We supply own-label toys to a large toy brand that reopens our price every year. The brand wants a foldable mini quadcopter with a camera, to be sold together with a remote control that we already make.

1. Live 720p video to a phone. The user sets the view by hand anywhere from level to straight down.
2. It folds by hand, without tools, into the well of our remote: 105 × 85 × 50 mm. The arms must stay put when open and when folded.
3. No more than 75 g, ready to fly.
4. About 7 minutes of hover on a charge. On a half-empty battery, full thrust is still at least a third more than the weight.
5. The battery comes out without tools, can't go in the wrong way up, and charges from 5 V through the Micro-USB B lead that we pack with all our toys.
6. It senses obstacles ahead and on both sides.
7. Children will fly it indoors. Blades must give way when they hit something, and all rotors must stop within half a second if one is blocked. A parent can change a blade with a small screwdriver.
8. It survives a fall of 1 m onto a hard floor.
9. Radio control reaches 50 m in the open.
10. We need 200,000 a year. This is a cheap product and cost comes first. Motors, cells and screws must be stock types that several sellers offer, so that we can shop around before each price round.
11. We are a plastic toy moulder with hand assembly. Our toolroom builds moulds with two side slides at most, and the final assembly line has no soldering.

The designer's answer:

## What the well and the 7 minutes demand

Two needs pull against each other. Long hover from a small cell wants large rotors, and the well wants a small package.

I size the lift for 65 g, which is 0.16 N a rotor. The first estimate of the mass was 58 g, which left room for growth. A stock 3.7 V, 400 mAh cell holds 1.48 Wh. At 11 W in hover that is 8.1 minutes to empty, or 7.2 minutes with a reserve.

The load cases are:
- hover at 9,100 rpm and 1.2 mN·m a rotor
- full throttle at 11,200 rpm on a half-empty cell and 12,000 rpm on a full one
- a blocked rotor
- a fall of 1 m, about 0.6 J

## Large rotors in a small well

| Choice | Option | Result |
|---|---|---|
| Frame | Fixed arms | 206 × 180 mm over the rotors; misses the well |
| | Folded arms end to end on each flank | 2 × 69 = 138 mm long; misses 105 |
| | Folded arms side by side at one level | A second 14.6 mm pod on each flank gives about 104 mm; misses 85 |
| | **Folded arms at two levels** | About 92 × 75 × 41 mm; fits |
| Rotor | 45 mm, straight on the motor | Ideal hover power rises by 81/45 = 1.8 times |
| | 81 mm, straight on the motor | Needs 1.2 of the motor's 2.4 mN·m stall torque, so half its stall current |
| | **81 mm, geared 3.1 to 1** | Needs 0.45 mN·m in hover |
| Motor | Upright | Can, walls and rotor stack to 25 mm, too tall to fold under the front shoulders |
| | **Lying in the arm** | The stack is 17 mm |
| Blades | One rigid propeller | Laid along the flank it makes the package about 141 mm long, and it doesn't give way |
| | **Two blades on pins** | They lie back along the arm, and swing away when they hit something |

The front arms hinge 28.8 mm above the ground and fold rearward. The rear ones hinge at 10.5 mm and fold forward, first. A folded rear rotor tops out at 23.0 mm. The front shoulders above it have their underside at 24.6 mm, but their screw heads hang down to 23.1 mm, so that gap is to be tested on the first mouldings. The hinge's 0.1 mm of upward play already uses up most of it, so flatter screw heads or lower hub caps must widen it before release. Open, the rotor axes stand 125 mm apart across and 98 mm fore and aft, so 81 mm discs clear each other by 17 mm.

## Turning the drive through a right angle

A stock 7 × 16 mm coreless motor lies in each arm. Its 9-tooth pinion runs on a 28-tooth crown gear under it.

The acetal pinion is pressed on the motor's plain 0.8 mm shaft, 0.02 mm tight over 2.2 mm of length. It grips with about 40 MPa, and at a friction of 0.2 that holds 0.2 × 40 × π × 0.8² × 2.2 / 2 = 18 mN·m when new. If creep takes two thirds of it, 6 mN·m remain against the 2.4 of stall. A bore 0.01 mm too wide halves that to 3, so its tolerance has to be settled with the toolroom. A knurled shaft would hold better, but it is a special order and not a stock type.

At 11,200 rpm the rotor needs 1.2 × (11,200/9,100)² = 1.8 mN·m. The motor then turns at 34,800 rpm, where a steady 3.7 V would give 2.4 × (1 − 34.8/60) = 1.0 mN·m. Through the gears, at 85%, that is 2.7 mN·m at the rotor. Sag in the cell and leads takes up the difference.

The steel rotor shaft runs in two bronze bushes. Lift draws its collar against the upper bush, and this sets the gear mesh. A push on the rotor goes to the lower bush and only opens the mesh, so the teeth never take thrust. The price is that a push on the rotor lowers the gear by up to 0.18 mm, and the backlash grows.

## Arms that stay open, and give way in a crash

Each root turns on a moulded pivot between the shells, with 0.1 mm of play above and below. A tooth on a sprung finger drops into a notch at each end of the 115.8° swing.

- **Finger:** 12.8 mm long and 1.8 mm thick, lifted 0.7 mm. Strain is 3 × 1.8 × 0.7 / (2 × 12.8²) = 1.15%, which ABS stands for a short click.
- **Hold:** 3.2 N × tan 55° × 5.5 mm = 25 mN·m without friction, and about 50 with it. The rotor's reaction is 2.1 mN·m.
- **Rest:** the finger stays bent by 0.15 mm in the notch, so the arm doesn't rattle. ABS creeps, so this preload will fade. The other 0.55 mm of lift still holds 25 × 0.55/0.7 = 20 mN·m.

Full lift puts only 0.28 N × 52.7 mm = 15 N·mm on the hinge, so falls decide the arm, not flight. A blow from ahead folds a front arm, and one from behind folds a rear arm.

## Camera and obstacle eyes in the nose

The camera hangs on two trunnions between round cheeks. An O-ring on each is squeezed by 17% and holds the angle. The camera weighs about 2 g, some 4 mm off the axis at most, which asks 0.08 mN·m. I expect about 3 mN·m of friction. Solid stops mark level and straight down.

Infrared emitters and receivers look ahead and to both sides. Walls in the top shell keep the front emitters' stray light off their receiver.

## Pieces and how they are made

| Pieces | Material, process | What it asks of the shape |
|---|---|---|
| Top shell, middle frame, lower shell | ABS, injection moulded | Walls of about 1.1 mm, draft; one slide, two slides, none |
| Arm halves, hubs, caps, camera housing, battery case | ABS, injection moulded | Open-and-shut forms, but for one slide each at the front legs and the battery's grip |
| Eye lenses | Green PC, injection moulded | Hollow back, for an even wall |
| Blades | PP, injection moulded | Thin section that bends before it breaks |
| Pinion; crown gear | Acetal; PA6, injection moulded | Teeth that draw straight out |
| Rotor shaft | Stainless steel 304, headed and ground | Collar upset from the wire |
| Three boards | FR4 | Plain outlines |
| Barometer pad | Foam, die-cut | Plain block |

At 200,000 a year, moulds pay for themselves, but none should be needless. The arms are handed in diagonal pairs, so two forms of top half serve all four: front left and rear right share one top half, and the other two share its mirror image.

Bought parts are the motors, cell, bushes, O-rings, camera and Wi-Fi modules, infrared parts, connectors and 30 thread-forming screws in two diameters.

## Battery and wires without a soldering iron

The battery slides in from the tail on rails. A rib under it passes a notch in the sill, so it can't enter upside down. A tongue in the bay's roof latches it: 11.7 mm to the barb, 1.1 mm thick, lifted 0.9 mm, which is 1.1% strain. Full throttle draws 5.7 A through contacts rated at 9 A.

Two leads from each motor run inside the arm, round the pivot and to a keyed plug. The nose and Wi-Fi leads are soldered to the flight board before it reaches the line, and the cell to its charge board when the pack is made. The camera's ribbon lies in a loop ahead of the battery, with slack for the tilt.

## Assembly and service

1. Build the arms: motor and geared shaft into the lower half, upper half on, four screws, then hub, blades and cap.
2. Screw the flight board to the middle frame, and set and plug the nose board.
3. From below, add the rear arms, camera and lower shell.
4. From above, lay in the front arms and push in all four motor plugs.
5. Fit the top shell, drive its screws from below, and slide in the battery.

One screw frees a hub cap and both its blades. A front motor needs the top shell off and the arm opened; a rear one needs the lower shell off as well.

## Check against the brief

- **720p video:** the camera module is rated for it; the link is to be tested.
- **Tilt:** met, 0 to 90° between stops.
- **Folded size:** met, about 92 × 75 × 41 mm with the blades laid back by hand. The 0.1 mm between the folded rear rotors and the screw heads above them is to be widened and tested.
- **Arms stay put:** met by calculation at both ends; wear and creep are to be tested.
- **Mass:** estimated at 58 g. A sum over the pieces comes nearer 67 g, still under 75 but 2 g over what the lift is sized for; to be weighed.
- **Hover:** 7.2 minutes by calculation at 65 g, and about 6.9 at 67 g; to be tested.
- **Thrust on a half-empty cell:** (11,200/9,100)² = 1.5 times 65 g, which is still 1.47 times 67 g; to be tested.
- **Battery:** met. Upside down, battery and rib stand 12.0 mm high at an 11.0 mm opening. The Micro-USB B port sits on the charge board, flush with the battery's front end, so it charges out of the aircraft.
- **Obstacle sensing:** all three sides are covered; range is to be tested.
- **Blades give way and can be changed:** met. Each blade can swing back 113° on its pin, and one cross-head screw frees it.
- **Blocked rotor:** the controller sees the extra current in a shunt and switches all four motors off after 0.1 s. Rotors that coast would miss the half second. At its hover value, air drag would take 0.3 kg·mm² × 953 rad/s / 1.2 mN·m = 0.24 s to stop a rotor, but it falls with the square of the speed. After the 0.4 s that remain, drag alone would leave 9,100 / (1 + 0.4/0.24) = 3,400 rpm. A child's fingers may be in the blades, so the flight board shorts each motor as it switches off, at the cost of a few more parts. In hover the motor turns at 28,300 rpm, and with 15% lost in its leads the short brakes the rotor with 2.4 × 0.85 × 28.3/60 × 3.1 = 3.0 mN·m. This falls in step with the speed, with a time constant of 0.3 × 953 / 3.0 = 0.095 s. If brushes and bushes add only 0.05 mN·m of friction, which is my assumption, the rotor stands still after 0.095 × ln(1 + 3.0/0.05) = 0.39 s. That makes 0.49 s in all, which is close. From full throttle on a full cell, at 12,000 rpm, the brake starts at 4.0 mN·m and the same sum gives 0.1 + 0.095 × ln(1 + 4.0/0.05) = 0.52 s, just too long. Air drag, which is left out here, takes off 0.095 × ln(1 + 0.095/0.24 × 12,000/9,100) = 0.04 s, so about 0.48 s remain. The stopping time is to be tested, with the blades free to swing on round their pins, and so are false trips. With so little in hand on an assumed friction, the controller must be made to trip sooner than after 0.1 s.
- **Fall of 1 m:** to be tested. The long front legs are the weak spot, and their bending stress in the fall is still to be worked out.
- **50 m of radio:** to be tested, with a quarter-wave wire under the roof.
- **Stock motors, cells and screws:** met. The 716 motor is a stock size with its plain shaft, and so are the 802030 cell and the 1.2 and 1.4 mm tapping screws; the pinion's hold on the motor's shaft against the 2.4 mN·m of stall is to be tested.
- **Two slides at most, no soldering on the final line:** met.
- **Cost:** not costed. Piece prices and assembly time must be added up before the design is released.
- **200,000 a year:** not shown; the mould cavities and the hands on the line are to be worked out.

The arms have vents and windows and no seals, so sand and hair can reach the gears. This stays open until the openings are screened and the motors' cooling behind the screens is checked.

design.py (build123d, millimetres) builds the pieces and their assembly, and ends with product, the parts list, where each made piece names the folder of its shop programs. Its other words: bodies: what moves as one, the first standing still; joins: how the copies of a body hold; joints: a tree, each at 0 in the pose drawn; stops: copies that meet at the end of a range; couples: gears, screws, belts and cables; followers: pushed along until they touch; cables: drawn only; order: each copy with the way it comes from, and how far; show: about six seconds of the product at work; limbs: a latch, tab or flap that bends as part of its piece; yearly: how many are made in a year; spec: the ratings, loads, sizes and flows of such a product; drives: what moves each axis; tools: tool points with their payload; balances: it walks, flies, swims or balances. Part 1 of 3:

FILE: design.py
"""Folding mini camera quadcopter. Nose toward -y; the drone's own left side is +x."""
import math
from functools import cache

from build123d import *

# ---------------------------------------------------------------- general
WALL, SIDE_WALL, RIB, DRAFT, POST_DRAFT, PLAY, CHAMFER = 1.1, 1.0, 0.9, 1.0, 0.7, 0.2, 0.3
BODY_SCREW, BODY_PILOT, BODY_CLEAR, BODY_HEAD_ROOM, PILOT_DEPTH = 1.4, 1.1, 1.5, 3.2, 4.7
SMALL_SCREW, SMALL_PILOT, SMALL_CLEAR, SMALL_HEAD_ROOM = 1.2, 0.95, 1.3, 2.8

# ---------------------------------------------------------------- levels of the body
BELLY_Z, LEDGE_Z, LOWER_SEAM, UPPER_SEAM = 3.0, 7.4, 13.6, 25.7
BAY_ROOF = UPPER_SEAM - WALL
NOSE_Y, CHEST_Y, TAIL_Y = -42.5, -23.5, 42.5
HALF_WIDTH, BAY_HALF = 13.0, 12.0

# ---------------------------------------------------------------- top shell
SHOULDER_PLAN = [(0, NOSE_Y), (8.8, -39.9), (9.4, -40.7), (18.6, -35.2), (19.5, -25), (20, -14), (20, -6.4), (13.3, -2.6)]
NOSE_LEAN, NOSE_EDGE_Z = 1.4, 32  # the nose's face leans back from its upper edge
CHIN_PLAN = [(x, y + NOSE_LEAN * (y < -30)) for x, y in SHOULDER_PLAN]
TAIL_PLAN = [(13.2, 29), (12.7, 30.2), (12.7, TAIL_Y), (0, TAIL_Y + 0.4)]
# y, half width of the roof, height of its edge, crown
CABIN_ROWS = [(-28, 10.2, 33.9, 1.9), (-19, 10.7, 35.8, 1.6), (-10, 11.1, 37.5, 1.2), (-1, 11.3, 38.0, 0.9), (8, 11.4, 37.8, 0.9),
              (17, 11.4, 37.3, 0.8), (26, 11.4, 36.6, 0.8), (35, 11.6, 35.8, 0.7), (44, 12.1, 35.0, 0.6)]
# y, height of the ridge, fall to the side
BONNET_ROWS = [(-44, 32.1, 1.9), (-37, 34.1, 1.8), (-30, 35.4, 1.6), (-23, 36.0, 1.4), (-16, 36.2, 1.4)]
# y, x of the inner edge, heights there, at FENDER_MID and at FENDER_OUT
FENDER_ROWS = [(-43, 9.6, 31.3, 29.7, 27.4), (-34.5, 10.4, 34.2, 32.8, 30.1), (-26, 11.2, 35.9, 34.8, 32.0),
               (-17.5, 12.1, 36.6, 35.7, 32.9), (-9, 13.0, 36.2, 35.6, 33.1), (-0.5, 14.0, 34.7, 34.3, 32.4)]
BONNET_HALF, FENDER_MID, FENDER_OUT, BEVEL_SLOPE = 12.5, 16.5, 21, 0.58
SCREEN_FOOT_Y, SCREEN_RADIUS = -25, 16.6
SCREEN_SEAM = [(0, -11.8), (10.9, -6.7), (12.0, -10.2)]
BONNET_SEAM = [(0, -35.5), (1.7, -35.5), (2.6, -36.7), (9.4, -33.8)]
SEAM_WIDTH, SEAM_DEPTH = 0.5, 0.25
BUTTON_Y, BUTTON_RADIUS, BUTTON_SLOT, BUTTON_NECK, BUTTON_ROOT_Y, BUTTON_ROOT_Z = -6.8, 2.3, 1.05, 2.7, -2.2, 38.3
BUTTON_GAP, BUTTON_HINGE, PLUNGER = 0.15, 0.7, 1.7  # over the switch; thickness of the neck
BUTTON_RING, BUTTON_RING_GAP = 1.3, 90  # the grooves in its face
EYE = [(10.9, -33.1), (15.6, -31.3), (16.8, -26.4), (14.7, -22.2), (12.0, -22.2)]
EYE_FLANGE = [EYE[0], (16.3, -31.9), (17.6, -26.3), (15.2, -21.4), (12.1, -21.4)]
EYE_LEDGE = [(11.0, -34.1), (16.7, -32.6), *EYE_FLANGE[2:]]
EYE_CENTRE, EYE_SLOPE = (14, -27, 35.0), (-0.22, 0.19)
EYE_PROUD, EYE_SEAT, EYE_BACK, EYE_BEVEL, EYE_PLAY = 0.5, -1.3, -2.3, 0.6, 0.08
NOSE_SLOT, NOSE_SLOT_Z = (14, 1.8), 29.0
NOSE_PORT = [(12.3, 30.6), (12.9, 27.3), (16.6, 27.3), (16.6, 30.6)]
PORT_SURROUND, SURROUND_DEPTH = [(10.4, 31.0), (12.2, 26.6), (17.4, 26.6), (17.4, 31.0)], 0.5
BAFFLE, BAFFLE_X, BAFFLE_Y = 1.3, 7.75, -30.4  # walls that keep the emitters' stray light from the nose receiver
PIVOT_WEB = (11.7, 1.6)  # from each front pivot's collar to the crease of its fender: inner end and thickness
TAIL_SCREW, TAIL_SEAT_Z = (8, 38.3), 26.0

# ---------------------------------------------------------------- arm hinges
HINGE_X, FRONT_HINGE_Y, REAR_HINGE_Y = 17, -13.7, 31.7
SWEEP, FOLD = 28.5, 115.8  # folded, an ear of the pod lies on the flank
PIVOT, PIVOT_BORE, PIVOT_DRAFT, PIVOT_COLLAR = 4.05, 4.15, 0.55, 5.6
SOCKET, SOCKET_DEPTH, FRONT_PAD, REAR_PAD = 3.95, 0.6, 0.3, 0.6  # each pivot's end stands in a socket with a pad behind it
LUG_PLAN = [(11, 22.5), (21.0, 27.8), (20.5, 35.3), (11, 39.3)]
LUG_TOP, LUG_BOTTOM, LUG_ROUND = 16.8, 4.2, 0.9
ROOT_RADIUS, ROOT_HALF, ROOT_PLAY, SLEEVE_RADIUS, RIM_RADIUS = 5.9, 3.0, 0.1, 3.0, 4.7
FRONT_Z, REAR_Z = UPPER_SEAM + ROOT_PLAY + ROOT_HALF, LEDGE_Z + ROOT_PLAY + ROOT_HALF
# Open, the root's shoulder bears on a buttress. Their backs, measured from the hinge
FRONT_STOP, FRONT_STOP_HEIGHT = [(1.2, -9.2), (-5.4, -9.2), (-5.4, -7.4), (-1.6, -5.95)], 3
REAR_STOP = [(-0.5, -7.45), (-4.5, -9.6), (-4.5, -7.7), (-1.6, -5.95)]
# A tooth on a springy finger clicks into a notch of the root's rim, open and folded, and holds about 50 mN m. The finger is drawn as moulded:
# in the notch it is bent by DETENT_PRELOAD, so the motor's reaction can't lift it, and on the rim to 1.1% strain
DETENT_ANGLE, DETENT_TIP, DETENT_DEPTH, DETENT_FLANK, DETENT_PRELOAD = 180 + SWEEP, 0.5, 0.55, 55, 0.15
FINGER_LENGTH, FINGER_THICK, FINGER_HEIGHT, FINGER_GAP, FINGER_ROOT = 12.8, 1.8, 3.0, 0.2, 2.2

# ---------------------------------------------------------------- arm: x along the beam, origin on the rotor axis, z = 0 where the halves meet
ARM_LENGTH, HINGE_OFFSET = 52.7, 1.5
HINGE = (-ARM_LENGTH, HINGE_OFFSET)
BEAM_HALF, BORE_HALF, DECK_HALF, DECK_Z = 4.6, 3.55, 2.7, 4.6
DECK_START, DECK_SLANT, DECK_RAMP = -40.7, 0.48, 1.3
LOBE_ANGLES, WIRE_ANGLES, OUTLET_ANGLES = (72, 222), (60, 203), (100, 200)
ROOT_NECK, ROOT_SHOULDER = (0, -4.2), (3, -BEAM_HALF - HINGE_OFFSET)  # from the hinge
POD_RADIUS, POD_ROOM, POD_CEILING, POD_TOP, BOSS_TOP = 7.3, 6.3, 3.05, 4.1, 5.2
POD_WINDOW_ANGLES, POD_WINDOW_RADIUS, POD_WINDOW_Z = (16, 72), 4.1, 1.9  # one on each side of the spoke to the tip's ear
EARS, EAR_DIAMETER, EAR_PAD = [(-8.3, 6.0), (-8.3, -6.0), (8.7, 0)], 3.2, 1.5
ROOT_SCREW, ROOT_SEAT_Z, ARM_PEG = (-47.4, 0), 1.4, (-33, -2.6)
VENTS, VENT_WIDTH, VENT_SPAN, VENT_END = (-15.6, -19.3, -23.0), 1.5, (1.6, 3.4), 4.4
WINDOW_X, WINDOW = -11.7, (3.2, 6.0)
LEG_TOP = [(-1.8, -4.2), (3.4, -4.2), (5.8, -1.8), (5.8, 1.8), (3.4, 4.2), (-1.8, 4.2)]
LEG_TIP = [(0.6, -2.6), (2.4, -2.6), (3.7, -1.3), (3.7, 1.3), (2.4, 2.6), (0.6, 2.6)]
FOOT_DIAMETER = 5.6

# ---------------------------------------------------------------- rotor drive
MOTOR_DIAMETER, MOTOR_LENGTH, MOTOR_SHAFT, MOTOR_X = 7, 16, 0.8, -8  # 716 coreless motor
CRADLES, CRADLE_GRIP, MOTOR_PLAY = (-9.2, -21.2), 0.09, 0.3  # the play lies between the can and the stop behind it
MODULE, PINION_TEETH, CROWN_TEETH, PINION_SHIFT, BACKLASH = 0.3, 9, 28, 0.3, 0.08
RATIO = CROWN_TEETH / PINION_TEETH
PINION_TIP, PINION_ROOT, PINION_X, PINION_LENGTH = 1.7, 1.05, -5.9, 2.6
# The crown gear lies under the pinion, teeth up; its levels are depths under the motor's axis. Lift draws the shaft's collar against the upper bush,
# which sets the mesh. A push on the rotor passes through collar and gear to the lower bush, and only opens the mesh
CROWN_INNER, CROWN_OUTER, CROWN_TIP_Z, CROWN_ROOT_Z, CROWN_BACK, CROWN_HUB, CROWN_HUB_Z = 4.05, 4.7, 1.15, 1.85, 2.6, 3.4, -0.2
BUSH_BORE, BUSH_OUTER, BUSH_LENGTH, BUSH_FLANGE, BUSH_COLLAR, BUSH_SEAT = 1.5, 3.0, 2.5, 3.8, 0.4, 2.96
THRUST_PLAY, END_PLAY = 0.02, 0.16  # over the collar and under the gear
SHAFT, JOURNAL, SHAFT_NOSE, SHAFT_FOOT, SHAFT_TOP = 1.5, 1.46, 1.4, -5.0, 7.4  # the nose passes the upper bush with its knurl
SHAFT_COLLAR, COLLAR_Z = 2.6, (-CROWN_HUB_Z, 0.6)
UPPER_BUSH_Z, LOWER_BUSH_Z, SEAT_FLOOR = COLLAR_Z[1] + THRUST_PLAY, -CROWN_BACK - END_PLAY, (-5.4, -6.3)
PRESS = 0.02  # on a plain diameter, as the motor's shaft; the rotor shaft's knurls stand 0.06 larger and aren't drawn

# ---------------------------------------------------------------- rotor, on the arm's levels
HUB_FOOT, HUB_COLUMN, HUB_PLATE_Z, HUB_PLATE, HUB_SEAT = 3.6, 3.6, 7.9, (17.4, 6.4, 1.0), 10.3
HUB_WELL, HUB_WELL_Z = 4.2, 3.15  # the hub's column reaches down into the pod, and takes the whole nose of the shaft
CAP_PLATE, CAP_BOSS, PIN_RADIUS, PIN = (17.8, 7.0, 1.0), 4.6, 5.6, 2.0
EYE_DIAMETER, EYE_HEIGHT = 6.2, 2.2
BLADE_Z = HUB_PLATE_Z + HUB_PLATE[2] + PLAY
CAP_Z = BLADE_Z + EYE_HEIGHT + PLAY
CAP_SCREW_Z = HUB_SEAT + 0.9
# Aerofoil sections: x, y of the leading and the trailing edge, height of the leading edge, pitch angle, camber, thickness, thickness at the trailing edge
BLADE_ROWS = [(1.5, -2.3, 2.2, 1.1, 0, 0.02, 1.9, 1.4), (4.9, -3.2, 4.15, 1.3, 7, 0.1, 1.35, 0.7), (8.3, -3.5, 6.55, 1.4, 16, 0.35, 1.05, 0.35),
              (11.7, -3.55, 7.6, 1.45, 19, 0.55, 0.95, 0.3), (15.1, -3.6, 7.2, 1.5, 18, 0.6, 0.9, 0.3), (18.5, -3.6, 6.6, 1.5, 16, 0.55, 0.9, 0.3),
              (21.9, -3.6, 6.05, 1.5, 14, 0.5, 0.9, 0.3), (25.3, -3.65, 5.5, 1.5, 12.5, 0.45, 0.9, 0.3), (28.7, -3.65, 5.0, 1.45, 11, 0.4, 0.9, 0.3),
              (32.1, -3.7, 4.45, 1.45, 10, 0.35, 0.9, 0.3), (35.5, -3.7, 3.9, 1.4, 9, 0.3, 0.9, 0.3)]
BLADE_NOSE, BLADE_TAPER = 1.5, 3.0
BLADE_TIP, BLADE_TIP_RADIUS = [(35, -3.85), (35, 4.1)], 1.8
BLADE_SWING = (-117, 113)  # toward the leading and the trailing edge, until its neck meets the cap's boss
STOWED_HUB, STOWED_BLADES = 132, (55, -116)

# ---------------------------------------------------------------- camera: origin on its pivot
CAMERA_Y, CAMERA_FACE, CAMERA_DEPTH, CAMERA_CORNER, CAMERA_BACK, TILT = -30, (15, 11.4), 7.3, 2.0, 5.5, 90
CAMERA_WALL, BEZEL, BEZEL_DEPTH, LENS, LENS_RING = 1.2, 1.0, 0.5, 6.0, 8.6
TRUNNION, TRUNNION_END, RING_BORE, RING_CORD, RING_X = 3.4, 10.8, 2, 1, 9.1  # O-ring 2 x 1
CHEEK_RADIUS, CHEEK_X, CHEEK_BOSS, CHEEK_BEVEL = 4.8, (7.9, 12.0), 2.4, 1.0
TILT_STOP_X, TILT_STOP_Y, TILT_STOP_TOP = (3.6, 5.4), CAMERA_Y + 5.57, 8.8  # two ribs that the camera's bezel meets when it looks down
SENSOR, SENSOR_BACK, RIBBON_SLOT = 8, -1.5, (6.6, 1.2)

# ---------------------------------------------------------------- frame, belly and battery
FLANK_SLOT_Y, FLANK_SLOT, FLANK_SLOT_TOP = 19.6, 2.4, 24.3
SCOOP, SCOOP_TOP = [(14, -18.8), (12.0, -18.2), (12.0, -17.0), (14, -14.6)], 18.3  # a groove down each flank
SCOOP_BACK = [(12.6, -19.4), (10.8, -19.4), (10.8, -16.6), (11.8, -15.9), (12.6, -15.9)]
CHEST_SCREW = (10.1, -20.4)
SUMP_HALF, SUMP_Y, BELLY_VENTS = 8.0, (-19, 36), (-12, -8, -4, 0, 4)
# Rails carry the battery from the sill to its home: two long ones, and two short ones past the holes for the driver
RAIL, RAIL_X, RAIL_Y, SILL_RAIL_X, SILL_RAIL_Y = 1.05, 7.0, (4, 36.2), 5.1, 35.1
GUIDE_X, GUIDE_Y, LEAD_IN = 11.7, (1, 4), 3
DECK_WINDOWS = ((1, 10, 22, 28.6), (0, 4, 30.6, 40.5), (6.6, 10.4, 8, 16.5))
LOCATOR, LOCATOR_Y, CHEST_LOCATOR_X, LOCATOR_HEIGHT, LOCATOR_PLAY = 1.3, (-11.5, -9.5), (4.2, 6.2), 1.6, 0.1  # tongues of the lower shell inside the frame's walls
TAIL_NOTCH, TAIL_FOOT = 17.6, 2.2  # under the battery's grip, between two feet
NAIL_SLOT, NAIL_TOP = (9, 2.8), 10
WIRE_HOLE_Y, WIRE_HOLE = -18.3, (16, 8)
# The latch's barb dips 0.9 into a closed pocket of the lid, ahead of the cell, and holds about 8 N; the tongue bends to 1% strain
LATCH_ROOT_Y, LATCH_TIP_Y, LATCH_WIDTH, LATCH_RIB = 18.5, 5.3, 8, 2.4
BARB, BARB_Y, POCKET_Y = 1.1, (5.6, 6.6, 7.0, 8.9), (5.75, 8.7)
BATTERY_HALF, BATTERY_Y, BATTERY_Z, GRIP_Y, GRIP_FOOT = 11.5, -2, (LOWER_SEAM, BAY_ROOF - PLAY), 41.2, 7.7
CASE_WALL, BATTERY_BEVEL = 0.95, 0.6
CELL_Z, LID_Z = BATTERY_Z[0] + RIB, BATTERY_Z[1] - SIDE_WALL
KEY_X, KEY = 2.5, 1.2  # a rib under the battery passes a notch in the sill; upside down it meets the deck's edge
CELL, CELL_Y, PARTITION_Y = (20, 30, 8), 10.4, 8.8  # 802030 pouch cell in a room of 31.2 x 8.9: its tolerance, its tape and 10% of swelling
PLUG_X, PLUG_Z, USB_X, PIN_PITCH, POWER_PIN, FUNNEL = -4.5, 21.6, 4.5, 2.54, 1.0, 0.45  # 2.54 mm power plug and Micro-USB B
USB_PORT = (7.5, 5.5, 2.6)
WIFI, WIFI_Y, WIFI_SOCKET_Y = (12.6, 28, 0.8), 1, 9.5  # the ribbon's stiff end has room ahead of its socket

# ---------------------------------------------------------------- boards
BOARD_THICK, LEAD_HOLE, HEADER_HOLE, RECEIVER_PITCH = 0.8, 0.7, 1.2, 1.8
FLIGHT_Z, FLIGHT_HALF, FLIGHT_Y = 29.4, 10, (-18, 34.5)
FLIGHT_SCREWS, FLIGHT_PEGS = [(5.6, -2.5), (-6.5, 31.5)], [(6.5, 31.5)]
NOSE_Z, NOSE_PEG = 26.1, (6.5, -31)
NOSE_BOARD_PLAN = [(4, -37), (17, -29.4), (17, -23.2)]
WELL_DEPTH, WELL_MARGIN = 0.8, 1.0  # wells in the chin take the nose board's solder joints: under the deck, and round the leads
FLIGHT_TOP, NOSE_TOP = FLIGHT_Z + BOARD_THICK, NOSE_Z + BOARD_THICK
SWITCH_AT, SWITCH_HEIGHT = (0, -8.2), 1.6  # Omron B3U-1000P, which clicks after 0.15
BAROMETER_AT, FOAM, FOAM_LAND_Z = (0, 31), (6, 6, 6), 35.3
EMITTER, EMITTER_RISE, EMITTER_BODY, EMITTER_REACH = 3.8, 2.1, 5.0, 6.6  # T-1 lamp in a sleeve
RECEIVER, RECEIVER_LENS, RECEIVER_REACH, RECEIVER_WINDOW = (4.6, 2.7, 3.5), 2.6, 5.9, 3.0
FLANK_EMITTER, NOSE_EMITTER, FLANK_RECEIVER, NOSE_RECEIVER = (7.6, 4), (14.5, -27), (5.9, 4), (0, -32)
EMITTER_Z = FLIGHT_TOP + EMITTER_RISE
HEADER_AT = (PLUG_X, BATTERY_Y - 1.5)
# keyed side-entry wire-to-board connectors of 1.25 mm pitch: lengths from the row of pins
WIRE_PITCH, SOCKET_MOUTH, SOCKET_BACK, SOCKET_HEIGHT, SOCKET_WALL, PLUG_NOSE, PLUG_HEAD = 1.25, 4.45, 1.05, 3.5, 0.55, 2.6, 1.2
MOTOR_SOCKETS = {name: (x, FLIGHT_Y[0] + SOCKET_MOUTH) for name, x in (("front left", 2.5), ("front right", -2.5), ("rear left", 7.3), ("rear right", -7.3))}
NOSE_SOCKET = (0, NOSE_BOARD_PLAN[-1][1] - SOCKET_MOUTH)
# the charge board's origin lies at CHARGE_AT, and its other places are measured from there
CHARGE_AT, CHARGE_Z, CHARGE_HALF, CHARGE_Y, CHARGE_RESTS, CHARGE_POST = BATTERY_Y + 1, PLUG_Z - 2.5, 10.3, (0.05, 9.7), (3.4, 7.4), 9.3
CHARGE_TOP, SOCKET_PINS_Y, CELL_PADS = CHARGE_Z + BOARD_THICK, 5.5, [(-5.8, 8), (7.4, 8)]


# ================================================================ drawing aids
def tan(degrees):
    return math.tan(math.radians(degrees))


def polar(radius, degrees, about=(0, 0)):
    return (about[0] + radius * math.cos(math.radians(degrees)), about[1] + radius * math.sin(math.radians(degrees)))


def corners(x0, x1, y0, y1):
    return [(x0, y0), (x1, y0), (x1, y1), (x0, y1)]


def oblong(at, size):
    return corners(at[0] - size[0] / 2, at[0] + size[0] / 2, at[1] - size[1] / 2, at[1] + size[1] / 2)


def pair(at):
    return [at, (-at[0], at[1])]


def symmetric(half):
    """The whole outline from its +x half."""
    return half + [(-x, y) for x, y in reversed(half) if x]


def inset(points, by):
    """The polygon with each side moved inward."""
    sides = list(zip(points, points[1:] + points[:1]))
    turn = math.copysign(1, sum(a[0] * b[1] - b[0] * a[1] for a, b in sides))
    normals = [Vector(a[1] - b[1], b[0] - a[0]).normalized() * turn for a, b in sides]
    moves = [(m + n) * (by / (1 + m.dot(n))) for m, n in zip(normals[-1:] + normals, normals)]
    return [(x + move.X, y + move.Y) for (x, y), move in zip(points, moves)]


def outline(points, z, radius=0):
    wire = Wire.make_polygon([(x, y, z) for x, y in points])
    return wire.fillet_2d(radius, wire.vertices()) if radius else wire


def prism(points, z0, z1, draft=DRAFT, radius=0, plane=Plane.XY):
    """A polygon at z0 that narrows by its draft toward z1."""
    if not draft:
        return plane * Solid.extrude(Face(outline(points, z0, radius)), (0, 0, z1 - z0))
    lean = abs(z1 - z0) * tan(draft)
    return plane * Solid.make_loft([outline(points, z0, radius), outline(inset(points, lean), z1, radius and radius - lean)], ruled=True)


def post(at, diameter, z0, z1, draft=POST_DRAFT, plane=Plane.XY):
    """A round post or core pin of that diameter at z0, narrowing toward z1."""
    base, height = Plane((*at, z0), z_dir=(0, 0, z1 - z0)), abs(z1 - z0)
    if not draft:
        return plane * Solid.make_cylinder(diameter / 2, height, base)
    return plane * Solid.make_cone(diameter / 2, diameter / 2 - height * tan(draft), height, base)


def peg(at, diameter, z0, z1, draft=POST_DRAFT):
    """A post with a lead-in on its end at z1."""
    shape = post(at, diameter, z0, z1, draft)
    return shape.chamfer(CHAMFER, None, shape.faces().sort_by_distance((*at, z1))[0].edges())


def lead_in(at, diameter, z, way, size=CHAMFER):
    """The chamfer at the mouth of a bore that runs up (1) or down (-1) from z."""
    return post(at, diameter + 2 * size, z, z + way * (size + 0.1), 45)


def sector(about, r0, r1, a0, a1, z0, z1):
    """Part of a ring between two angles."""
    section = Face(Wire.make_polygon([(*polar(r, a0, about), z) for r, z in ((r0, z0), (r1, z0), (r1, z1), (r0, z1))]))
    return Solid.revolve(section, a1 - a0, Axis((*about, 0), (0, 0, 1)))


def both_sides(*shapes):
    return [*shapes, *(shape.mirror(Plane.YZ) for shape in shapes)]


def arched(y, first, crown, last, *rest):
    """A section across y: an arc through three (x, z) points, closed through the rest."""
    a, b, c, *others = [Vector(x, y, z) for x, z in (first, crown, last, *rest)]
    chain = [c, *others, a]
    return Wire([Edge.make_three_point_arc(a, b, c), *(Edge.make_line(p, q) for p, q in zip(chain, chain[1:]))])


FORWARD = Plane.XZ  # sketch (x, z); its depth runs toward the nose
SIDEWAYS = Plane.YZ  # sketch (y, z); its depth runs along +x


# ================================================================ top shell
SKIN_FOOT = UPPER_SEAM - 2
SKIN_TOP = 41
SHELL_PLAN = symmetric(CHIN_PLAN + TAIL_PLAN)


@cache
def cabin(depth):
    """Windscreen and roof with their bevelled edges, depth under the surface."""
    sections = []
    for y, half, edge, crown in CABIN_ROWS:
        x, z = half - depth * BEVEL_SLOPE, edge - depth
        foot = x + (z - SKIN_FOOT) * BEVEL_SLOPE
        sections.append(arched(y, (-x, z), (0, z + crown), (x, z), (foot, SKIN_FOOT), (-foot, SKIN_FOOT)))
    return Solid.make_loft(sections)


@cache
def bonnet(depth):
    return Solid.make_loft([Wire.make_polygon([(x, y, z) for x, z in symmetric([(0, ridge - depth), (BONNET_HALF, ridge - fall - depth), (BONNET_HALF, SKIN_FOOT - 0.5)])])
                            for y, ridge, fall in BONNET_ROWS])


@cache
def fender(depth):
    sections, sink, foot = [], depth * 1.1, SKIN_FOOT - 1
    for y, inner, high, middle, low in FENDER_ROWS:
        x = inner + depth * BEVEL_SLOPE
        sections.append(arched(y, (x, high - sink), (FENDER_MID, middle - sink), (FENDER_OUT, low - sink), (FENDER_OUT, foot), (x - (high - foot) * BEVEL_SLOPE, foot)))
    return Solid.make_loft(sections)


def shell_walls(depth, foot):
    """The drafted plan. Only outside does the nose overhang."""
    if depth:
        return prism(inset(SHELL_PLAN, depth - (UPPER_SEAM - foot) * tan(DRAFT)), foot, SKIN_TOP)
    overhang = NOSE_LEAN * (SKIN_TOP - UPPER_SEAM) / (NOSE_EDGE_Z - UPPER_SEAM)
    top = [(x * (1 - overhang / 120), y - overhang) if y < -30 else (x, y) for x, y in inset(SHELL_PLAN, (SKIN_TOP - UPPER_SEAM) * tan(DRAFT))]
    return Solid.make_loft([outline(SHELL_PLAN, UPPER_SEAM), outline(top, SKIN_TOP)], ruled=True)


@cache
def shell_form(depth, foot=UPPER_SEAM):
    """The solid form of the top shell, depth under its surface."""
    centre = SCREEN_FOOT_Y + SCREEN_RADIUS
    with BuildPart() as form:
        with BuildSketch():
            with Locations((0, centre)):
                Circle(SCREEN_RADIUS - depth)
            with Locations((0, centre - 5)):
                Rectangle(2 * FENDER_OUT, 2 * TAIL_Y, align=(Align.CENTER, Align.MIN))
        extrude(amount=50)
        add(cabin(depth), mode=Mode.INTERSECT)
        add(bonnet(depth))
        add(both_sides(fender(depth)))
        add(shell_walls(depth, foot), mode=Mode.INTERSECT)
    return form.part


def seam_lines(points, arc=False):
    """The outline of a shut line, from the points of its +x half."""
    with BuildSketch() as lines:
        if arc:
            SlotArc(Edge.make_three_point_arc(pair(points[1])[1], points[0], points[1]), SEAM_WIDTH)
        chain = points[1:] if arc else [pair(points[1])[1], *points[1:]]
        for side in (1, -1):
            for (x0, y0), (x1, y1) in zip(chain, chain[1:]):
                SlotCenterPoint((side * (x0 + x1) / 2, (y0 + y1) / 2), (side * x1, y1), SEAM_WIDTH * 0.98)
    return lines.sketch


def eye_level(x, y, rise=0):
    return EYE_CENTRE[2] + EYE_SLOPE[0] * (x - EYE_CENTRE[0]) + EYE_SLOPE[1] * (y - EYE_CENTRE[1]) + rise


def eye_slab(*levels):
    """A solid through (outline, rise) levels that lie parallel to the fender."""
    return Solid.make_loft([Wire.make_polygon([(x, y, eye_level(x, y, rise)) for x, y in points]) for points, rise in levels], ruled=True)


def shell_notches():
    """The openings in the top shell's rim: for the front arms, and over the flank sensors."""
    arm = prism([(13.5, -22.6), (24, -25), (24, 0), (13.5, -2.4)], SKIN_FOOT, FRONT_Z + ROOT_HALF + ROOT_PLAY, 2)
    tab = prism(oblong((HALF_WIDTH, FLANK_EMITTER[1]), (5, EMITTER + 2.1)), SKIN_FOOT, EMITTER_Z)
    return both_sides(arm, tab, post((FLANK_EMITTER[1], EMITTER_Z), EMITTER + 0.1, 11, 15, 0, SIDEWAYS))


def nose_openings():
    """The slot for the infrared receiver and the two emitter ports."""
    slot = prism(oblong((0, NOSE_SLOT_Z), NOSE_SLOT), -NOSE_Y + 3, 37, 0, plane=FORWARD)
    return [slot, *both_sides(prism(NOSE_PORT, -NOSE_Y + 3, 32.8, 0, 0.4, FORWARD))]


def baffle():
    """Walls round the nose receiver, down to the nose board and, ahead of it, to the deck."""
    with BuildPart() as walls:
        add(both_sides(prism(corners(BAFFLE_X - BAFFLE / 2, BAFFLE_X + BAFFLE / 2, NOSE_Y, NOSE_PEG[1]), NOSE_EDGE_Z + 3, UPPER_SEAM + 0.1, 0.55)))
        add(prism(oblong((0, BAFFLE_Y), (2 * NOSE_PEG[0], WALL)), NOSE_EDGE_Z + 3, NOSE_TOP, 0.55))
        add(prism(inset(symmetric(NOSE_BOARD_PLAN), -PLAY), UPPER_SEAM, NOSE_TOP, 0), mode=Mode.SUBTRACT)
    return walls.part


def button_grooves():
    with BuildSketch() as grooves:
        with Locations((0, BUTTON_Y)):
            SlotArc(Edge.make_circle(BUTTON_RING, start_angle=BUTTON_RING_GAP / 2 - 90, end_angle=270 - BUTTON_RING_GAP / 2), SEAM_WIDTH)
        with Locations((0, BUTTON_Y - BUTTON_RING / 2)):
            SlotCenterToCenter(BUTTON_RING * 1.2, SEAM_WIDTH, rotation=90)
    return grooves.sketch


@cache
def make_top_shell():
    pivot, collar = (HINGE_X, FRONT_HINGE_Y), FRONT_Z + ROOT_HALF + ROOT_PLAY
    with BuildPart() as inner:  # pivots, screw bosses, pins, and the land for the barometer's pad
        add(both_sides(peg(pivot, PIVOT, collar + 1, UPPER_SEAM - SOCKET_DEPTH, PIVOT_DRAFT), post(pivot, PIVOT_COLLAR, SKIN_TOP, collar),
                       prism(corners(PIVOT_WEB[0], HINGE_X, FRONT_HINGE_Y - PIVOT_WEB[1] / 2, FRONT_HINGE_Y + PIVOT_WEB[1] / 2), SKIN_TOP, collar + 1.5),
                       post(TAIL_SCREW, 3.6, SKIN_TOP, TAIL_SEAT_Z + SIDE_WALL), post(NOSE_PEG, 3.6, SKIN_TOP, NOSE_TOP)))
        add([post(SWITCH_AT, PLUNGER, SKIN_TOP, FLIGHT_TOP + SWITCH_HEIGHT + BUTTON_GAP), baffle(), prism(inset(oblong(BAROMETER_AT, FOAM), -0.3), SKIN_TOP, FOAM_LAND_Z)])
        add(shell_form(WALL / 2, SKIN_FOOT + 1), mode=Mode.INTERSECT)
    with BuildPart() as shell:
        add(shell_form(0))
        add(shell_form(WALL, SKIN_FOOT + 1), mode=Mode.SUBTRACT)
        add(shell_notches(), mode=Mode.SUBTRACT)
        add(inner.part)
        add(both_sides(post(pivot, BODY_PILOT + 0.05, UPPER_SEAM - SOCKET_DEPTH, collar + 1.5),
                       post(TAIL_SCREW, BODY_PILOT + 0.05, TAIL_SEAT_Z, TAIL_SEAT_Z + SIDE_WALL + PILOT_DEPTH),
                       post(NOSE_PEG, 1.3, NOSE_Z, NOSE_Z + 4, 0), lead_in(NOSE_PEG, 1.3, NOSE_TOP, 1)), mode=Mode.SUBTRACT)
        # eye windows, each with a flat seat behind it
        add(both_sides(eye_slab((inset(EYE_LEDGE, 0.05), EYE_SEAT), (inset(EYE_LEDGE, 0.05), EYE_SEAT + 0.6))))
        add(both_sides(eye_slab((inset(EYE_FLANGE, -0.1), -4), (inset(EYE_FLANGE, -0.1), EYE_SEAT)) & fender(WALL - 0.4)), mode=Mode.SUBTRACT)
        add(both_sides(eye_slab((EYE, -4), (EYE, 2))), mode=Mode.SUBTRACT)
        add(nose_openings(), mode=Mode.SUBTRACT)
        add(both_sides(prism(PORT_SURROUND, -NOSE_Y + 3, 32.8, 0, 0.5, FORWARD) - Pos(0, SURROUND_DEPTH) * shell_walls(0, UPPER_SEAM)), mode=Mode.SUBTRACT)
        # the power button is a tongue cut free in the roof
        with BuildSketch(Plane.XY.offset(35)):
            for grow, longer, mode in ((BUTTON_SLOT, 0, Mode.ADD), (0, 1, Mode.SUBTRACT)):
                with Locations((0, BUTTON_Y)):
                    Circle(BUTTON_RADIUS + grow, mode=mode)
                    Rectangle(BUTTON_NECK + 2 * grow, BUTTON_ROOT_Y - BUTTON_Y + longer, align=(Align.CENTER, Align.MIN), mode=mode)
        extrude(amount=6, mode=Mode.SUBTRACT)
        add(prism(corners(-BUTTON_NECK / 2 - 0.5, BUTTON_NECK / 2 + 0.5, BUTTON_Y + BUTTON_RADIUS - 0.2, BUTTON_ROOT_Y), 35, SKIN_TOP, 0) & cabin(BUTTON_HINGE), mode=Mode.SUBTRACT)
        # shut lines of the windscreen and the bonnet, and the button's face
        for lines, skin in ((seam_lines(SCREEN_SEAM, arc=True), cabin), (seam_lines(BONNET_SEAM), bonnet), (button_grooves(), cabin)):
            add(extrude(Pos(0, 0, 30) * lines, 12, dir=(0, 0, 1), mode=Mode.PRIVATE) - skin(SEAM_DEPTH), mode=Mode.SUBTRACT)
    return shell.part


@cache
def make_left_eye_lens():
    plug = inset(EYE, EYE_PLAY)
    with BuildPart() as lens:
        add(eye_slab((plug, EYE_BACK), (plug, 0), (inset(EYE, EYE_BEVEL), EYE_PROUD)))
        add(eye_slab((EYE_FLANGE, EYE_BACK), (EYE_FLANGE, EYE_SEAT)) & prism(corners(EYE[-1][0] + 0.8, 20, -35, -20), 28, 40, 0))
        add(eye_slab((inset(EYE, 1.2), EYE_BACK - 1), (inset(EYE, 1.3), EYE_PROUD - 1.3)), mode=Mode.SUBTRACT)
    return lens.part


def make_right_eye_lens():
    return make_left_eye_lens().mirror(Plane.YZ)


# ================================================================ middle frame and lower shell
def detent_tooth(shift=0, deeper=0):
    """The outline of the tooth, shifted toward the pivot, or of its deeper notch, on the -x side of a hinge."""
    tip, base = -ROOT_RADIUS + DETENT_DEPTH + shift, -ROOT_RADIUS - FINGER_GAP - 0.1
    half = lambda x: DETENT_TIP / 2 + (tip - x) / tan(DETENT_FLANK)
    return [(x, side * half(x)) for side in (1, -1) for x in (base, tip + deeper)[::side]]


def stop_face(*more):
    """Where an open root touches its buttress: the part of its shoulder that stands outside the rim, and more points of the arm."""
    start = Vector(ROOT_NECK) * 0.23 + Vector(ROOT_SHOULDER) * 0.77
    return [tuple(Vector(at).rotate(Axis.Z, -SWEEP))[:2] for at in (start, ROOT_SHOULDER, *more)]


def hinge_fittings(front):
    """Buttress and detent finger of the hinge on the +x side, and the window that frees the finger."""
    face, back = -ROOT_RADIUS - FINGER_GAP, -ROOT_RADIUS - FINGER_GAP - FINGER_THICK
    with BuildPart() as finger:
        add(prism(corners(back, face, -1.1, FINGER_LENGTH + 0.5), 0, FINGER_HEIGHT, 0))
        levels = ((DETENT_PRELOAD, 0), (DETENT_PRELOAD, FINGER_HEIGHT - 0.6), (-CHAMFER, FINGER_HEIGHT))  # its top leads the arm in
        add(Solid.make_loft([outline(detent_tooth(shift), z) for shift, z in levels], ruled=True))
        add(prism(corners(back - 1.6, face + 0.2, FINGER_LENGTH, FINGER_LENGTH + FINGER_ROOT), -0.5, FINGER_HEIGHT, 0))
    window = prism(corners(back - 0.6, -ROOT_RADIUS + 0.8, -2.1, FINGER_LENGTH), -2, 0, 0)
    if front:
        stop = prism(stop_face((ROOT_SHOULDER[0] + 1.7, ROOT_SHOULDER[1])) + FRONT_STOP, 0, FRONT_STOP_HEIGHT, POST_DRAFT)
        return [Pos(HINGE_X, FRONT_HINGE_Y, UPPER_SEAM) * shape for shape in (stop, finger.part, window)]
    # the rear one is a wall from the flank on a floor of its own; its outer face leans with the flank
    plan = stop_face() + REAR_STOP
    foot = [(x, y + 0.2 * ((x, y) in REAR_STOP[:2])) for x, y in plan]
    with BuildPart() as stop:
        add(Solid.make_loft([outline(foot, 0), outline(inset(plan, 0.07), LOWER_SEAM - LEDGE_Z)], ruled=True))
        add(prism([(0, -RIM_RADIUS), *foot[1:4], (foot[3][0], -ROOT_RADIUS)], 0, -WALL, 0))
    return [Pos(HINGE_X, REAR_HINGE_Y, LEDGE_Z) * shape.mirror(Plane.XZ) for shape in (stop.part, finger.part, window)]


def cheek(way):
    """The upper (1) or lower (-1) half of the drum that carries the camera on the +x side: bevelled, with a boss on it."""
    def section(x, radius):
        rise, end = radius + 0.2 if way > 0 else radius * 0.7, CHEST_Y + 0.6
        top, front, bottom, low, high = (Vector(x, y, LOWER_SEAM + z) for y, z in ((CAMERA_Y, radius), (CAMERA_Y - radius, 0), (CAMERA_Y, -radius), (end, -rise), (end, rise)))
        return Wire([Edge.make_three_point_arc(top, front, bottom), *(Edge.make_line(a, b) for a, b in ((bottom, low), (low, high), (high, top)))])

    bevelled = [(0, CHEEK_RADIUS), (CHEEK_X[1] - CHEEK_BEVEL, CHEEK_RADIUS), (CHEEK_X[1] + 0.3, CHEEK_RADIUS - CHEEK_BEVEL - 0.3)]
    with BuildPart() as drum:
        for rows, x in ((bevelled, CHEEK_X[1]), ([(0, CHEEK_BOSS), (HALF_WIDTH + 1, CHEEK_BOSS)], HALF_WIDTH - 0.15)):
            plan = [(CHEEK_X[0], CAMERA_Y - 6), (x - 0.1, CAMERA_Y - 6), (x + 0.1, CHEST_Y + 2), (CHEEK_X[0], CHEST_Y + 2)]
            add(Solid.make_loft([section(*row) for row in rows], ruled=True) & prism(plan, LOWER_SEAM, LOWER_SEAM + way * 6, -way * DRAFT))
    return drum.part


def cheek_hollows(way):
    bore = post((CAMERA_Y, LOWER_SEAM), TRUNNION + 0.25, CHEEK_X[0] - 1, TRUNNION_END + PLAY, 0, SIDEWAYS)
    return [bore, prism(corners(CHEEK_X[0] + 1.1, CHEEK_X[1] - 1.1, CAMERA_Y + 2.9, CHEST_Y), LOWER_SEAM - way, LOWER_SEAM + way * 2.5)]


def bay():
    """The room under the middle frame's deck, open at the tail."""
    return prism(corners(-BAY_HALF, BAY_HALF, CHEST_Y + WALL, TAIL_Y + 2), LOWER_SEAM - 1, BAY_ROOF, 0.6)


def flank_slots():
    return both_sides(prism(oblong((HALF_WIDTH, FLANK_SLOT_Y), (4, FLANK_SLOT)), LOWER_SEAM - 1, FLANK_SLOT_TOP, 2))


def scoops():
    return both_sides(prism(SCOOP, BELLY_Z + 2, SCOOP_TOP, POST_DRAFT))


def upper_lug():
    lug = prism(LUG_PLAN, LOWER_SEAM, LUG_TOP, 4, 1.6)
    return lug.fillet(LUG_ROUND, lug.faces().sort_by(Axis.Z)[-1].edges())


def pivot_socket(y, z):
    """The socket for a pivot's end, in the face at z, on the +x side."""
    return post((HINGE_X, y), SOCKET, z, z - SOCKET_DEPTH, 0)


def lug_hollow():
    return prism(inset(LUG_PLAN, SIDE_WALL), LOWER_SEAM - 1, LUG_TOP - WALL) & prism(corners(HALF_WIDTH, 25, 20, 42), 0, 20, 0)


def under_chin(z):
    """What lies under a face of the chin that leaves the chest at z and rises toward the nose."""
    return prism([(CHEST_Y, z), (NOSE_Y - 1, z + 0.2), (NOSE_Y - 1, z - 1), (CHEST_Y, z - 1)], -25, 25, 0, plane=SIDEWAYS)


def well_plans():
    """The wells under the nose board: one for the leads of receiver and socket, and one for each emitter's, which widens toward the chest."""
    half, reach, (x, y) = NOSE_PADS[-1][0] + WELL_MARGIN, PIN_PITCH / 2 + WELL_MARGIN, NOSE_EMITTER
    emitter = [(x - reach, y - WELL_MARGIN), (x + reach, y - WELL_MARGIN), (x + reach, CHEST_Y), (x - reach - 0.1, CHEST_Y)]
    return [corners(-half, half, NOSE_RECEIVER[1] - WELL_MARGIN, NOSE_SOCKET[1] + WELL_MARGIN), emitter, [(-a, b) for a, b in emitter]]

@cache
def make_middle_frame():
    pivot, front_pivot = (HINGE_X, REAR_HINGE_Y), (HINGE_X, FRONT_HINGE_Y)
    stop, finger, window = hinge_fittings(front=True)
    well_floor = UPPER_SEAM - WELL_DEPTH
    with BuildPart() as frame:
        # flanks, deck and shoulders
        add(prism(corners(-HALF_WIDTH - 0.2, HALF_WIDTH + 0.2, CHEST_Y, FLANK_SLOT_Y), UPPER_SEAM, LOWER_SEAM, 0.7))
        add(prism(corners(-HALF_WIDTH, HALF_WIDTH, FLANK_SLOT_Y - 0.5, TAIL_Y), LOWER_SEAM, UPPER_SEAM, 0.7))
        add(prism(symmetric(CHIN_PLAN), UPPER_SEAM, BAY_ROOF, 0) - under_chin(BAY_ROOF))
        # wells for the nose board's solder joints
        add([prism(inset(plan, -RIB), UPPER_SEAM, well_floor - SIDE_WALL) - under_chin(well_floor - SIDE_WALL) for plan in well_plans()])
        add([prism(plan, UPPER_SEAM, well_floor) for plan in well_plans()], mode=Mode.SUBTRACT)
        add(both_sides(upper_lug(), cheek(1)))
        add([bay(), *flank_slots(), *both_sides(lug_hollow(), *cheek_hollows(1))], mode=Mode.SUBTRACT)
        # rear pivots, chest bosses and the camera's level stop
        add(both_sides(peg(pivot, PIVOT, LOWER_SEAM + 1, LEDGE_Z - SOCKET_DEPTH, PIVOT_DRAFT), post(pivot, PIVOT_COLLAR + 0.5, LUG_TOP - 0.5, LOWER_SEAM),
                       prism(corners(CHEST_SCREW[0] - 1.8, BAY_HALF + 0.5, CHEST_Y + 0.5, CHEST_SCREW[1] + 1.8), BAY_ROOF + 0.5, LOWER_SEAM, 0.7)))
        add(both_sides(prism(SCOOP_BACK, BAY_ROOF + 0.5, LOWER_SEAM, POST_DRAFT)))
        add(scoops(), mode=Mode.SUBTRACT)
        # guides that centre the battery before its socket meets the header
        add(both_sides(prism([(BAY_HALF + 0.4, GUIDE_Y[0]), *((GUIDE_X, y) for y in GUIDE_Y), (BAY_HALF + 0.4, GUIDE_Y[1] + LEAD_IN)], BAY_ROOF + 0.5, LOWER_SEAM + 4, POST_DRAFT)))
        add(prism(oblong((0, CAMERA_Y - 4), (12, 1.1)), BAY_ROOF + 0.5, LOWER_SEAM + CAMERA_FACE[1] / 2 - 0.05))
        # hinge fittings, cradles of the flank sensors, board posts and rim locators
        windows = [corners(x0 or -x1, x1, y0, y1) for x0, x1, y0, y1 in DECK_WINDOWS]
        add(both_sides(window, *(prism(plan, BAY_ROOF - 1, UPPER_SEAM + 1, 0, 1.5) for plan in windows)), mode=Mode.SUBTRACT)
        add(both_sides(stop, finger, post(TAIL_SCREW, BODY_HEAD_ROOM + 2, BAY_ROOF, TAIL_SEAT_Z + SIDE_WALL, 0),
                       post(front_pivot, PIVOT_COLLAR, BAY_ROOF, BAY_ROOF - FRONT_PAD, 0),
                       prism(oblong((HALF_WIDTH - 0.4, FLANK_EMITTER[1]), (1.15, EMITTER + 1.8)), UPPER_SEAM, EMITTER_Z - 0.05, 0.7),
                       post(NOSE_PEG, 2.8, UPPER_SEAM, NOSE_Z, 0), peg(NOSE_PEG, 1.2, NOSE_Z, NOSE_Z + 2, 0),
                       prism(corners(11.1, 12.05, 10, 17), UPPER_SEAM, UPPER_SEAM + 1, 0)))
        add([post(SWITCH_AT, 2.4, UPPER_SEAM, FLIGHT_Z), *(post(at, 3.2, UPPER_SEAM, FLIGHT_Z) for at in FLIGHT_SCREWS + FLIGHT_PEGS)])
        add([peg(at, 1.2, FLIGHT_Z, FLIGHT_Z + 1.4, 0) for at in FLIGHT_PEGS])
        # each flank's receiver looks out through a slot under its emitter
        add(both_sides(prism(oblong((HALF_WIDTH, FLANK_RECEIVER[1]), (4, RECEIVER_WINDOW + 0.2)), EMITTER_Z, UPPER_SEAM)), mode=Mode.SUBTRACT)
        # the battery's latch: a tongue in the deck with a barb under its tip and a rib across its root
        with BuildSketch(Plane.XY.offset(BAY_ROOF - 1)):
            Polygon(*corners(-LATCH_WIDTH / 2 - 1, LATCH_WIDTH / 2 + 1, LATCH_TIP_Y - 1, LATCH_ROOT_Y), align=None)
            Polygon(*corners(-LATCH_WIDTH / 2, LATCH_WIDTH / 2, LATCH_TIP_Y, LATCH_ROOT_Y + 1), align=None, mode=Mode.SUBTRACT)
        extrude(amount=3, mode=Mode.SUBTRACT)
        add(prism(list(zip(BARB_Y, (BAY_ROOF, BAY_ROOF - BARB, BAY_ROOF - BARB, BAY_ROOF))), -LATCH_WIDTH / 2, LATCH_WIDTH / 2, 0, plane=SIDEWAYS))
        add(prism(corners(-BATTERY_HALF, BATTERY_HALF, LATCH_ROOT_Y, LATCH_ROOT_Y + WALL), UPPER_SEAM, UPPER_SEAM + LATCH_RIB))
        # screw holes, and ways for the wires, the battery header and the camera's ribbon
        add(both_sides(post(pivot, BODY_PILOT + 0.05, LEDGE_Z - SOCKET_DEPTH, LUG_TOP - 2 * WALL), post(CHEST_SCREW, BODY_PILOT + 0.05, LOWER_SEAM, LOWER_SEAM + PILOT_DEPTH),
                       post(CHEST_SCREW, 1.8, UPPER_SEAM, LOWER_SEAM + PILOT_DEPTH + SIDE_WALL, DRAFT),
                       post(front_pivot, BODY_CLEAR, BAY_ROOF - 1, UPPER_SEAM, 0), pivot_socket(FRONT_HINGE_Y, UPPER_SEAM),
                       post(TAIL_SCREW, BODY_HEAD_ROOM, BAY_ROOF - 1, TAIL_SEAT_Z, 0), post(TAIL_SCREW, BODY_CLEAR, BAY_ROOF, FLIGHT_Z, 0),
                       post((FLANK_EMITTER[1], EMITTER_Z), EMITTER + 0.1, 11, 15, 0, SIDEWAYS)), mode=Mode.SUBTRACT)
        add([post(at, BODY_PILOT, FLIGHT_Z, UPPER_SEAM - 0.2, 0) for at in FLIGHT_SCREWS], mode=Mode.SUBTRACT)
        ribbon_top = LOWER_SEAM + RIBBON_SLOT[1]  # the slot flares toward the camera, where the ribbon slides out
        ribbon = [(CHEST_Y - 0.4, LOWER_SEAM - 1), (CHEST_Y + 2, LOWER_SEAM - 1), (CHEST_Y + 2, ribbon_top), (CHEST_Y + 0.7, ribbon_top), (CHEST_Y - 0.4, ribbon_top + 1.4)]
        add([prism(oblong((0, WIRE_HOLE_Y), WIRE_HOLE), BAY_ROOF - 1, UPPER_SEAM + 1, 0, 1.5),
             prism(corners(PLUG_X - 2.8, PLUG_X + 2.8, HEADER_AT[1] - 1.35, BATTERY_Y + 4), BAY_ROOF - 1, UPPER_SEAM + 1, 0),
             prism(ribbon, -RIBBON_SLOT[0] / 2, RIBBON_SLOT[0] / 2, 0, plane=SIDEWAYS)], mode=Mode.SUBTRACT)
    return frame.part


def belly_room():
    """All that the lower shell leaves open from above: its room, the rear arms' openings and the recess for the battery's grip."""
    room = prism(corners(-BAY_HALF, BAY_HALF, CHEST_Y + 1.15, GRIP_Y - 1.2), LOWER_SEAM + 1, LEDGE_Z)
    sump = prism(inset(corners(-SUMP_HALF, SUMP_HALF, *SUMP_Y), SIDE_WALL), LEDGE_Z + 0.5, BELLY_Z + WALL, 6, 1.2)
    grip = prism(corners(-BATTERY_HALF - 0.4, BATTERY_HALF + 0.4, GRIP_Y - 0.1, TAIL_Y + 2), LOWER_SEAM + 1, LEDGE_Z)
    arm = prism(corners(BAY_HALF - 1, 24, 22.7, 39.2), LOWER_SEAM + 1, LEDGE_Z, 2)
    return [room, sump, grip, *both_sides(arm)]


def tilt_stop_relief():
    """What is taken off a stop rib above its toe, so that the camera bears on it far from the pivot."""
    profile = [(CAMERA_Y, TILT_STOP_TOP), (TILT_STOP_Y, TILT_STOP_TOP), (CHEST_Y, LOWER_SEAM), (CAMERA_Y, LOWER_SEAM)]
    return prism(profile, *TILT_STOP_X, 0, plane=SIDEWAYS)


def key_notch():
    """Where the battery's key passes the sill."""
    return prism(oblong((KEY_X, GRIP_Y - 1), (KEY + 0.7, 4)), LOWER_SEAM + 1, LOWER_SEAM - KEY - 0.3)


def locator(plan):
    """A tongue that stands above the seam inside a wall of the middle frame, with a lead-in; under the seam it is a rib on its own wall.
    plan gives its outline, with the face toward the wall moved out by that much."""
    top = LOWER_SEAM + LOCATOR_HEIGHT
    rib, tongue = ((0.5, -0.07, LEDGE_Z - 0.5), (0.5, 0, LOWER_SEAM)), ((0, 0.01, LOWER_SEAM), (0, 0.02, top - 0.6), (-CHAMFER, 0.03, top))
    return [Solid.make_loft([outline(inset(plan(out), lean), z) for out, lean, z in levels], ruled=True) for levels in (rib, tongue)]


@cache
def make_lower_shell():
    pivot, ledge = (HINGE_X, REAR_HINGE_Y), LEDGE_Z - WALL
    stop, finger, window = hinge_fittings(front=False)
    with BuildPart() as shell:
        add(prism(corners(-HALF_WIDTH - 0.05, HALF_WIDTH + 0.05, CHEST_Y + 0.15, TAIL_Y), LOWER_SEAM, ledge, radius=0.4))
        add(prism(corners(-SUMP_HALF, SUMP_HALF, *SUMP_Y), LEDGE_Z + 0.5, BELLY_Z, 6, 2.2))
        add(both_sides(cheek(-1), prism(corners(*TILT_STOP_X, TILT_STOP_Y, CHEST_Y + 0.8), LOWER_SEAM, ledge, 0.6) - tilt_stop_relief()))
        add([*belly_room(), *both_sides(*cheek_hollows(-1))], mode=Mode.SUBTRACT)
        # lugs under the rear arms, recessed for their screws
        add(both_sides(prism(LUG_PLAN, LEDGE_Z, LUG_BOTTOM, 4, 1.6) & prism(corners(BAY_HALF, 25, 20, 42), 0, LEDGE_Z + 1, 0)))
        add(both_sides(prism(inset(LUG_PLAN, 1.1), LUG_BOTTOM - 1, ledge, 0) & prism(corners(HALF_WIDTH, 25, 20, 42), 0, LEDGE_Z, 0), window), mode=Mode.SUBTRACT)
        # hinge fittings, the battery's rails with their lead-ins, locators, and screw towers
        bed, end = BATTERY_Z[0], RAIL_Y[1]
        rail = prism(corners(RAIL_X, RAIL_X + RAIL, *RAIL_Y), ledge + 0.5, bed, 0.55) - prism([(end - LEAD_IN, bed), (end, bed - 1), (end, bed)], 0, BAY_HALF, 0, plane=SIDEWAYS)
        sill_rail = prism(corners(SILL_RAIL_X, SILL_RAIL_X + WALL, SILL_RAIL_Y, GRIP_Y - 0.7), ledge + 0.5, bed, 0.55)
        add(both_sides(stop, finger, rail, sill_rail, post(pivot, PIVOT_COLLAR + 0.4, ledge, ledge - REAR_PAD, 0),
                       post(CHEST_SCREW, BODY_HEAD_ROOM + 2.1, ledge + 0.5, LOWER_SEAM), prism(SCOOP_BACK, ledge + 0.5, LOWER_SEAM, POST_DRAFT)))
        flank, chest = BAY_HALF - LOCATOR_PLAY, CHEST_Y + WALL + LOCATOR_PLAY
        add(both_sides(*locator(lambda out: corners(flank - LOCATOR, flank + out, *LOCATOR_Y)), *locator(lambda out: corners(*CHEST_LOCATOR_X, chest - out, chest + LOCATOR))))
        add([key_notch(), *both_sides(pivot_socket(REAR_HINGE_Y, LEDGE_Z))], mode=Mode.SUBTRACT)
        add(scoops(), mode=Mode.SUBTRACT)
        add(both_sides(post(CHEST_SCREW, BODY_HEAD_ROOM + 0.15, ledge - 0.5, LOWER_SEAM - WALL), post(CHEST_SCREW, BODY_CLEAR, ledge, LOWER_SEAM + 1, 0),
                       post(pivot, BODY_CLEAR, LUG_BOTTOM, LEDGE_Z + 1, 0)), mode=Mode.SUBTRACT)
        add(both_sides(prism(corners(TAIL_NOTCH / 2 + 0.05, HALF_WIDTH - 0.1, TAIL_Y - TAIL_FOOT, TAIL_Y - 0.15), ledge, BELLY_Z, 3, 0.6)))
        # a nail reaches the battery's grip through the notch in the tail
        add([prism(corners(-TAIL_NOTCH / 2, TAIL_NOTCH / 2, GRIP_Y - 0.1, TAIL_Y + 1), ledge - 1, LEDGE_Z + 1, 0),
             prism(corners(-NAIL_SLOT[0] / 2, NAIL_SLOT[0] / 2, GRIP_Y - NAIL_SLOT[1], GRIP_Y + 0.5), ledge - 1, NAIL_TOP)], mode=Mode.SUBTRACT)
        # ways for the driver to the top shell's tail screws
        add(both_sides(post(TAIL_SCREW, BODY_HEAD_ROOM, ledge - 1, LEDGE_Z + 1, 0)), mode=Mode.SUBTRACT)
        # vents under the Wi-Fi module
        with BuildSketch(Plane.XY.offset(BELLY_Z - 1)):
            with Locations([(0, y) for y in BELLY_VENTS]):
                SlotOverall(8, 1.2)
        extrude(amount=3, mode=Mode.SUBTRACT)
    return shell.part


# ================================================================ arms
def at_hinge(x, y):
    return (HINGE[0] + x, HINGE[1] + y)


def deck_plan(half, start, end):
    """The raised deck's outline: its end at the root is slanted to lie along the fender when folded."""
    return [(start - half * DECK_SLANT, -half), (end, -half), (end, half), (start + half * DECK_SLANT, half)]


@cache
def arm_room():
    """The hollow of an arm half, drawn upward: beam, wire way round the pivot, and the seats of the motor."""
    motor_back = MOTOR_X - MOTOR_LENGTH - MOTOR_PLAY
    ridge = ROOT_HALF - SIDE_WALL
    with BuildPart() as room:
        add(prism(corners(ROOT_SCREW[0] + 2.3, MOTOR_X, -BORE_HALF, BORE_HALF), 0, ridge))
        add(Solid.make_loft([outline(deck_plan(BORE_HALF - 0.04, DECK_START - 0.6, MOTOR_X), ridge), outline(deck_plan(BORE_HALF - 0.05, DECK_START - 0.3, MOTOR_X), ridge + 0.5),
                             outline(deck_plan(DECK_HALF - 0.45, DECK_START + 0.7, MOTOR_X), BORE_HALF)], ruled=True))
        add(prism([at_hinge(*polar(SLEEVE_RADIUS + 0.1, 60)), at_hinge(3.3, 0.7), at_hinge(8.5, 0.7), at_hinge(8.5, 2), at_hinge(3.8, 2), at_hinge(*polar(RIM_RADIUS - 0.1, 70))], 0, ridge, 0))
        add(sector(HINGE, SLEEVE_RADIUS, RIM_RADIUS, *WIRE_ANGLES, 0, ridge))
        # cradles, which the screws draw tight on the can, and the stop behind the motor
        for x, diameter in (*((x, MOTOR_DIAMETER - CRADLE_GRIP) for x in CRADLES), (motor_back - 0.5, MOTOR_DIAMETER - 2)):
            add(prism(oblong((x, 0), (1, 2 * BEAM_HALF)), 0, DECK_Z, 0) - post((0, 0), diameter, x - 1, x + 1, 0, SIDEWAYS), mode=Mode.SUBTRACT)
        add(post(ARM_PEG, 3.4, DECK_Z, 0), mode=Mode.SUBTRACT)
        add(post((0, 0), 2 * PINION_TIP + 0.8, MOTOR_X - 0.5, -POD_ROOM + 1, 0, SIDEWAYS))
    return room.part
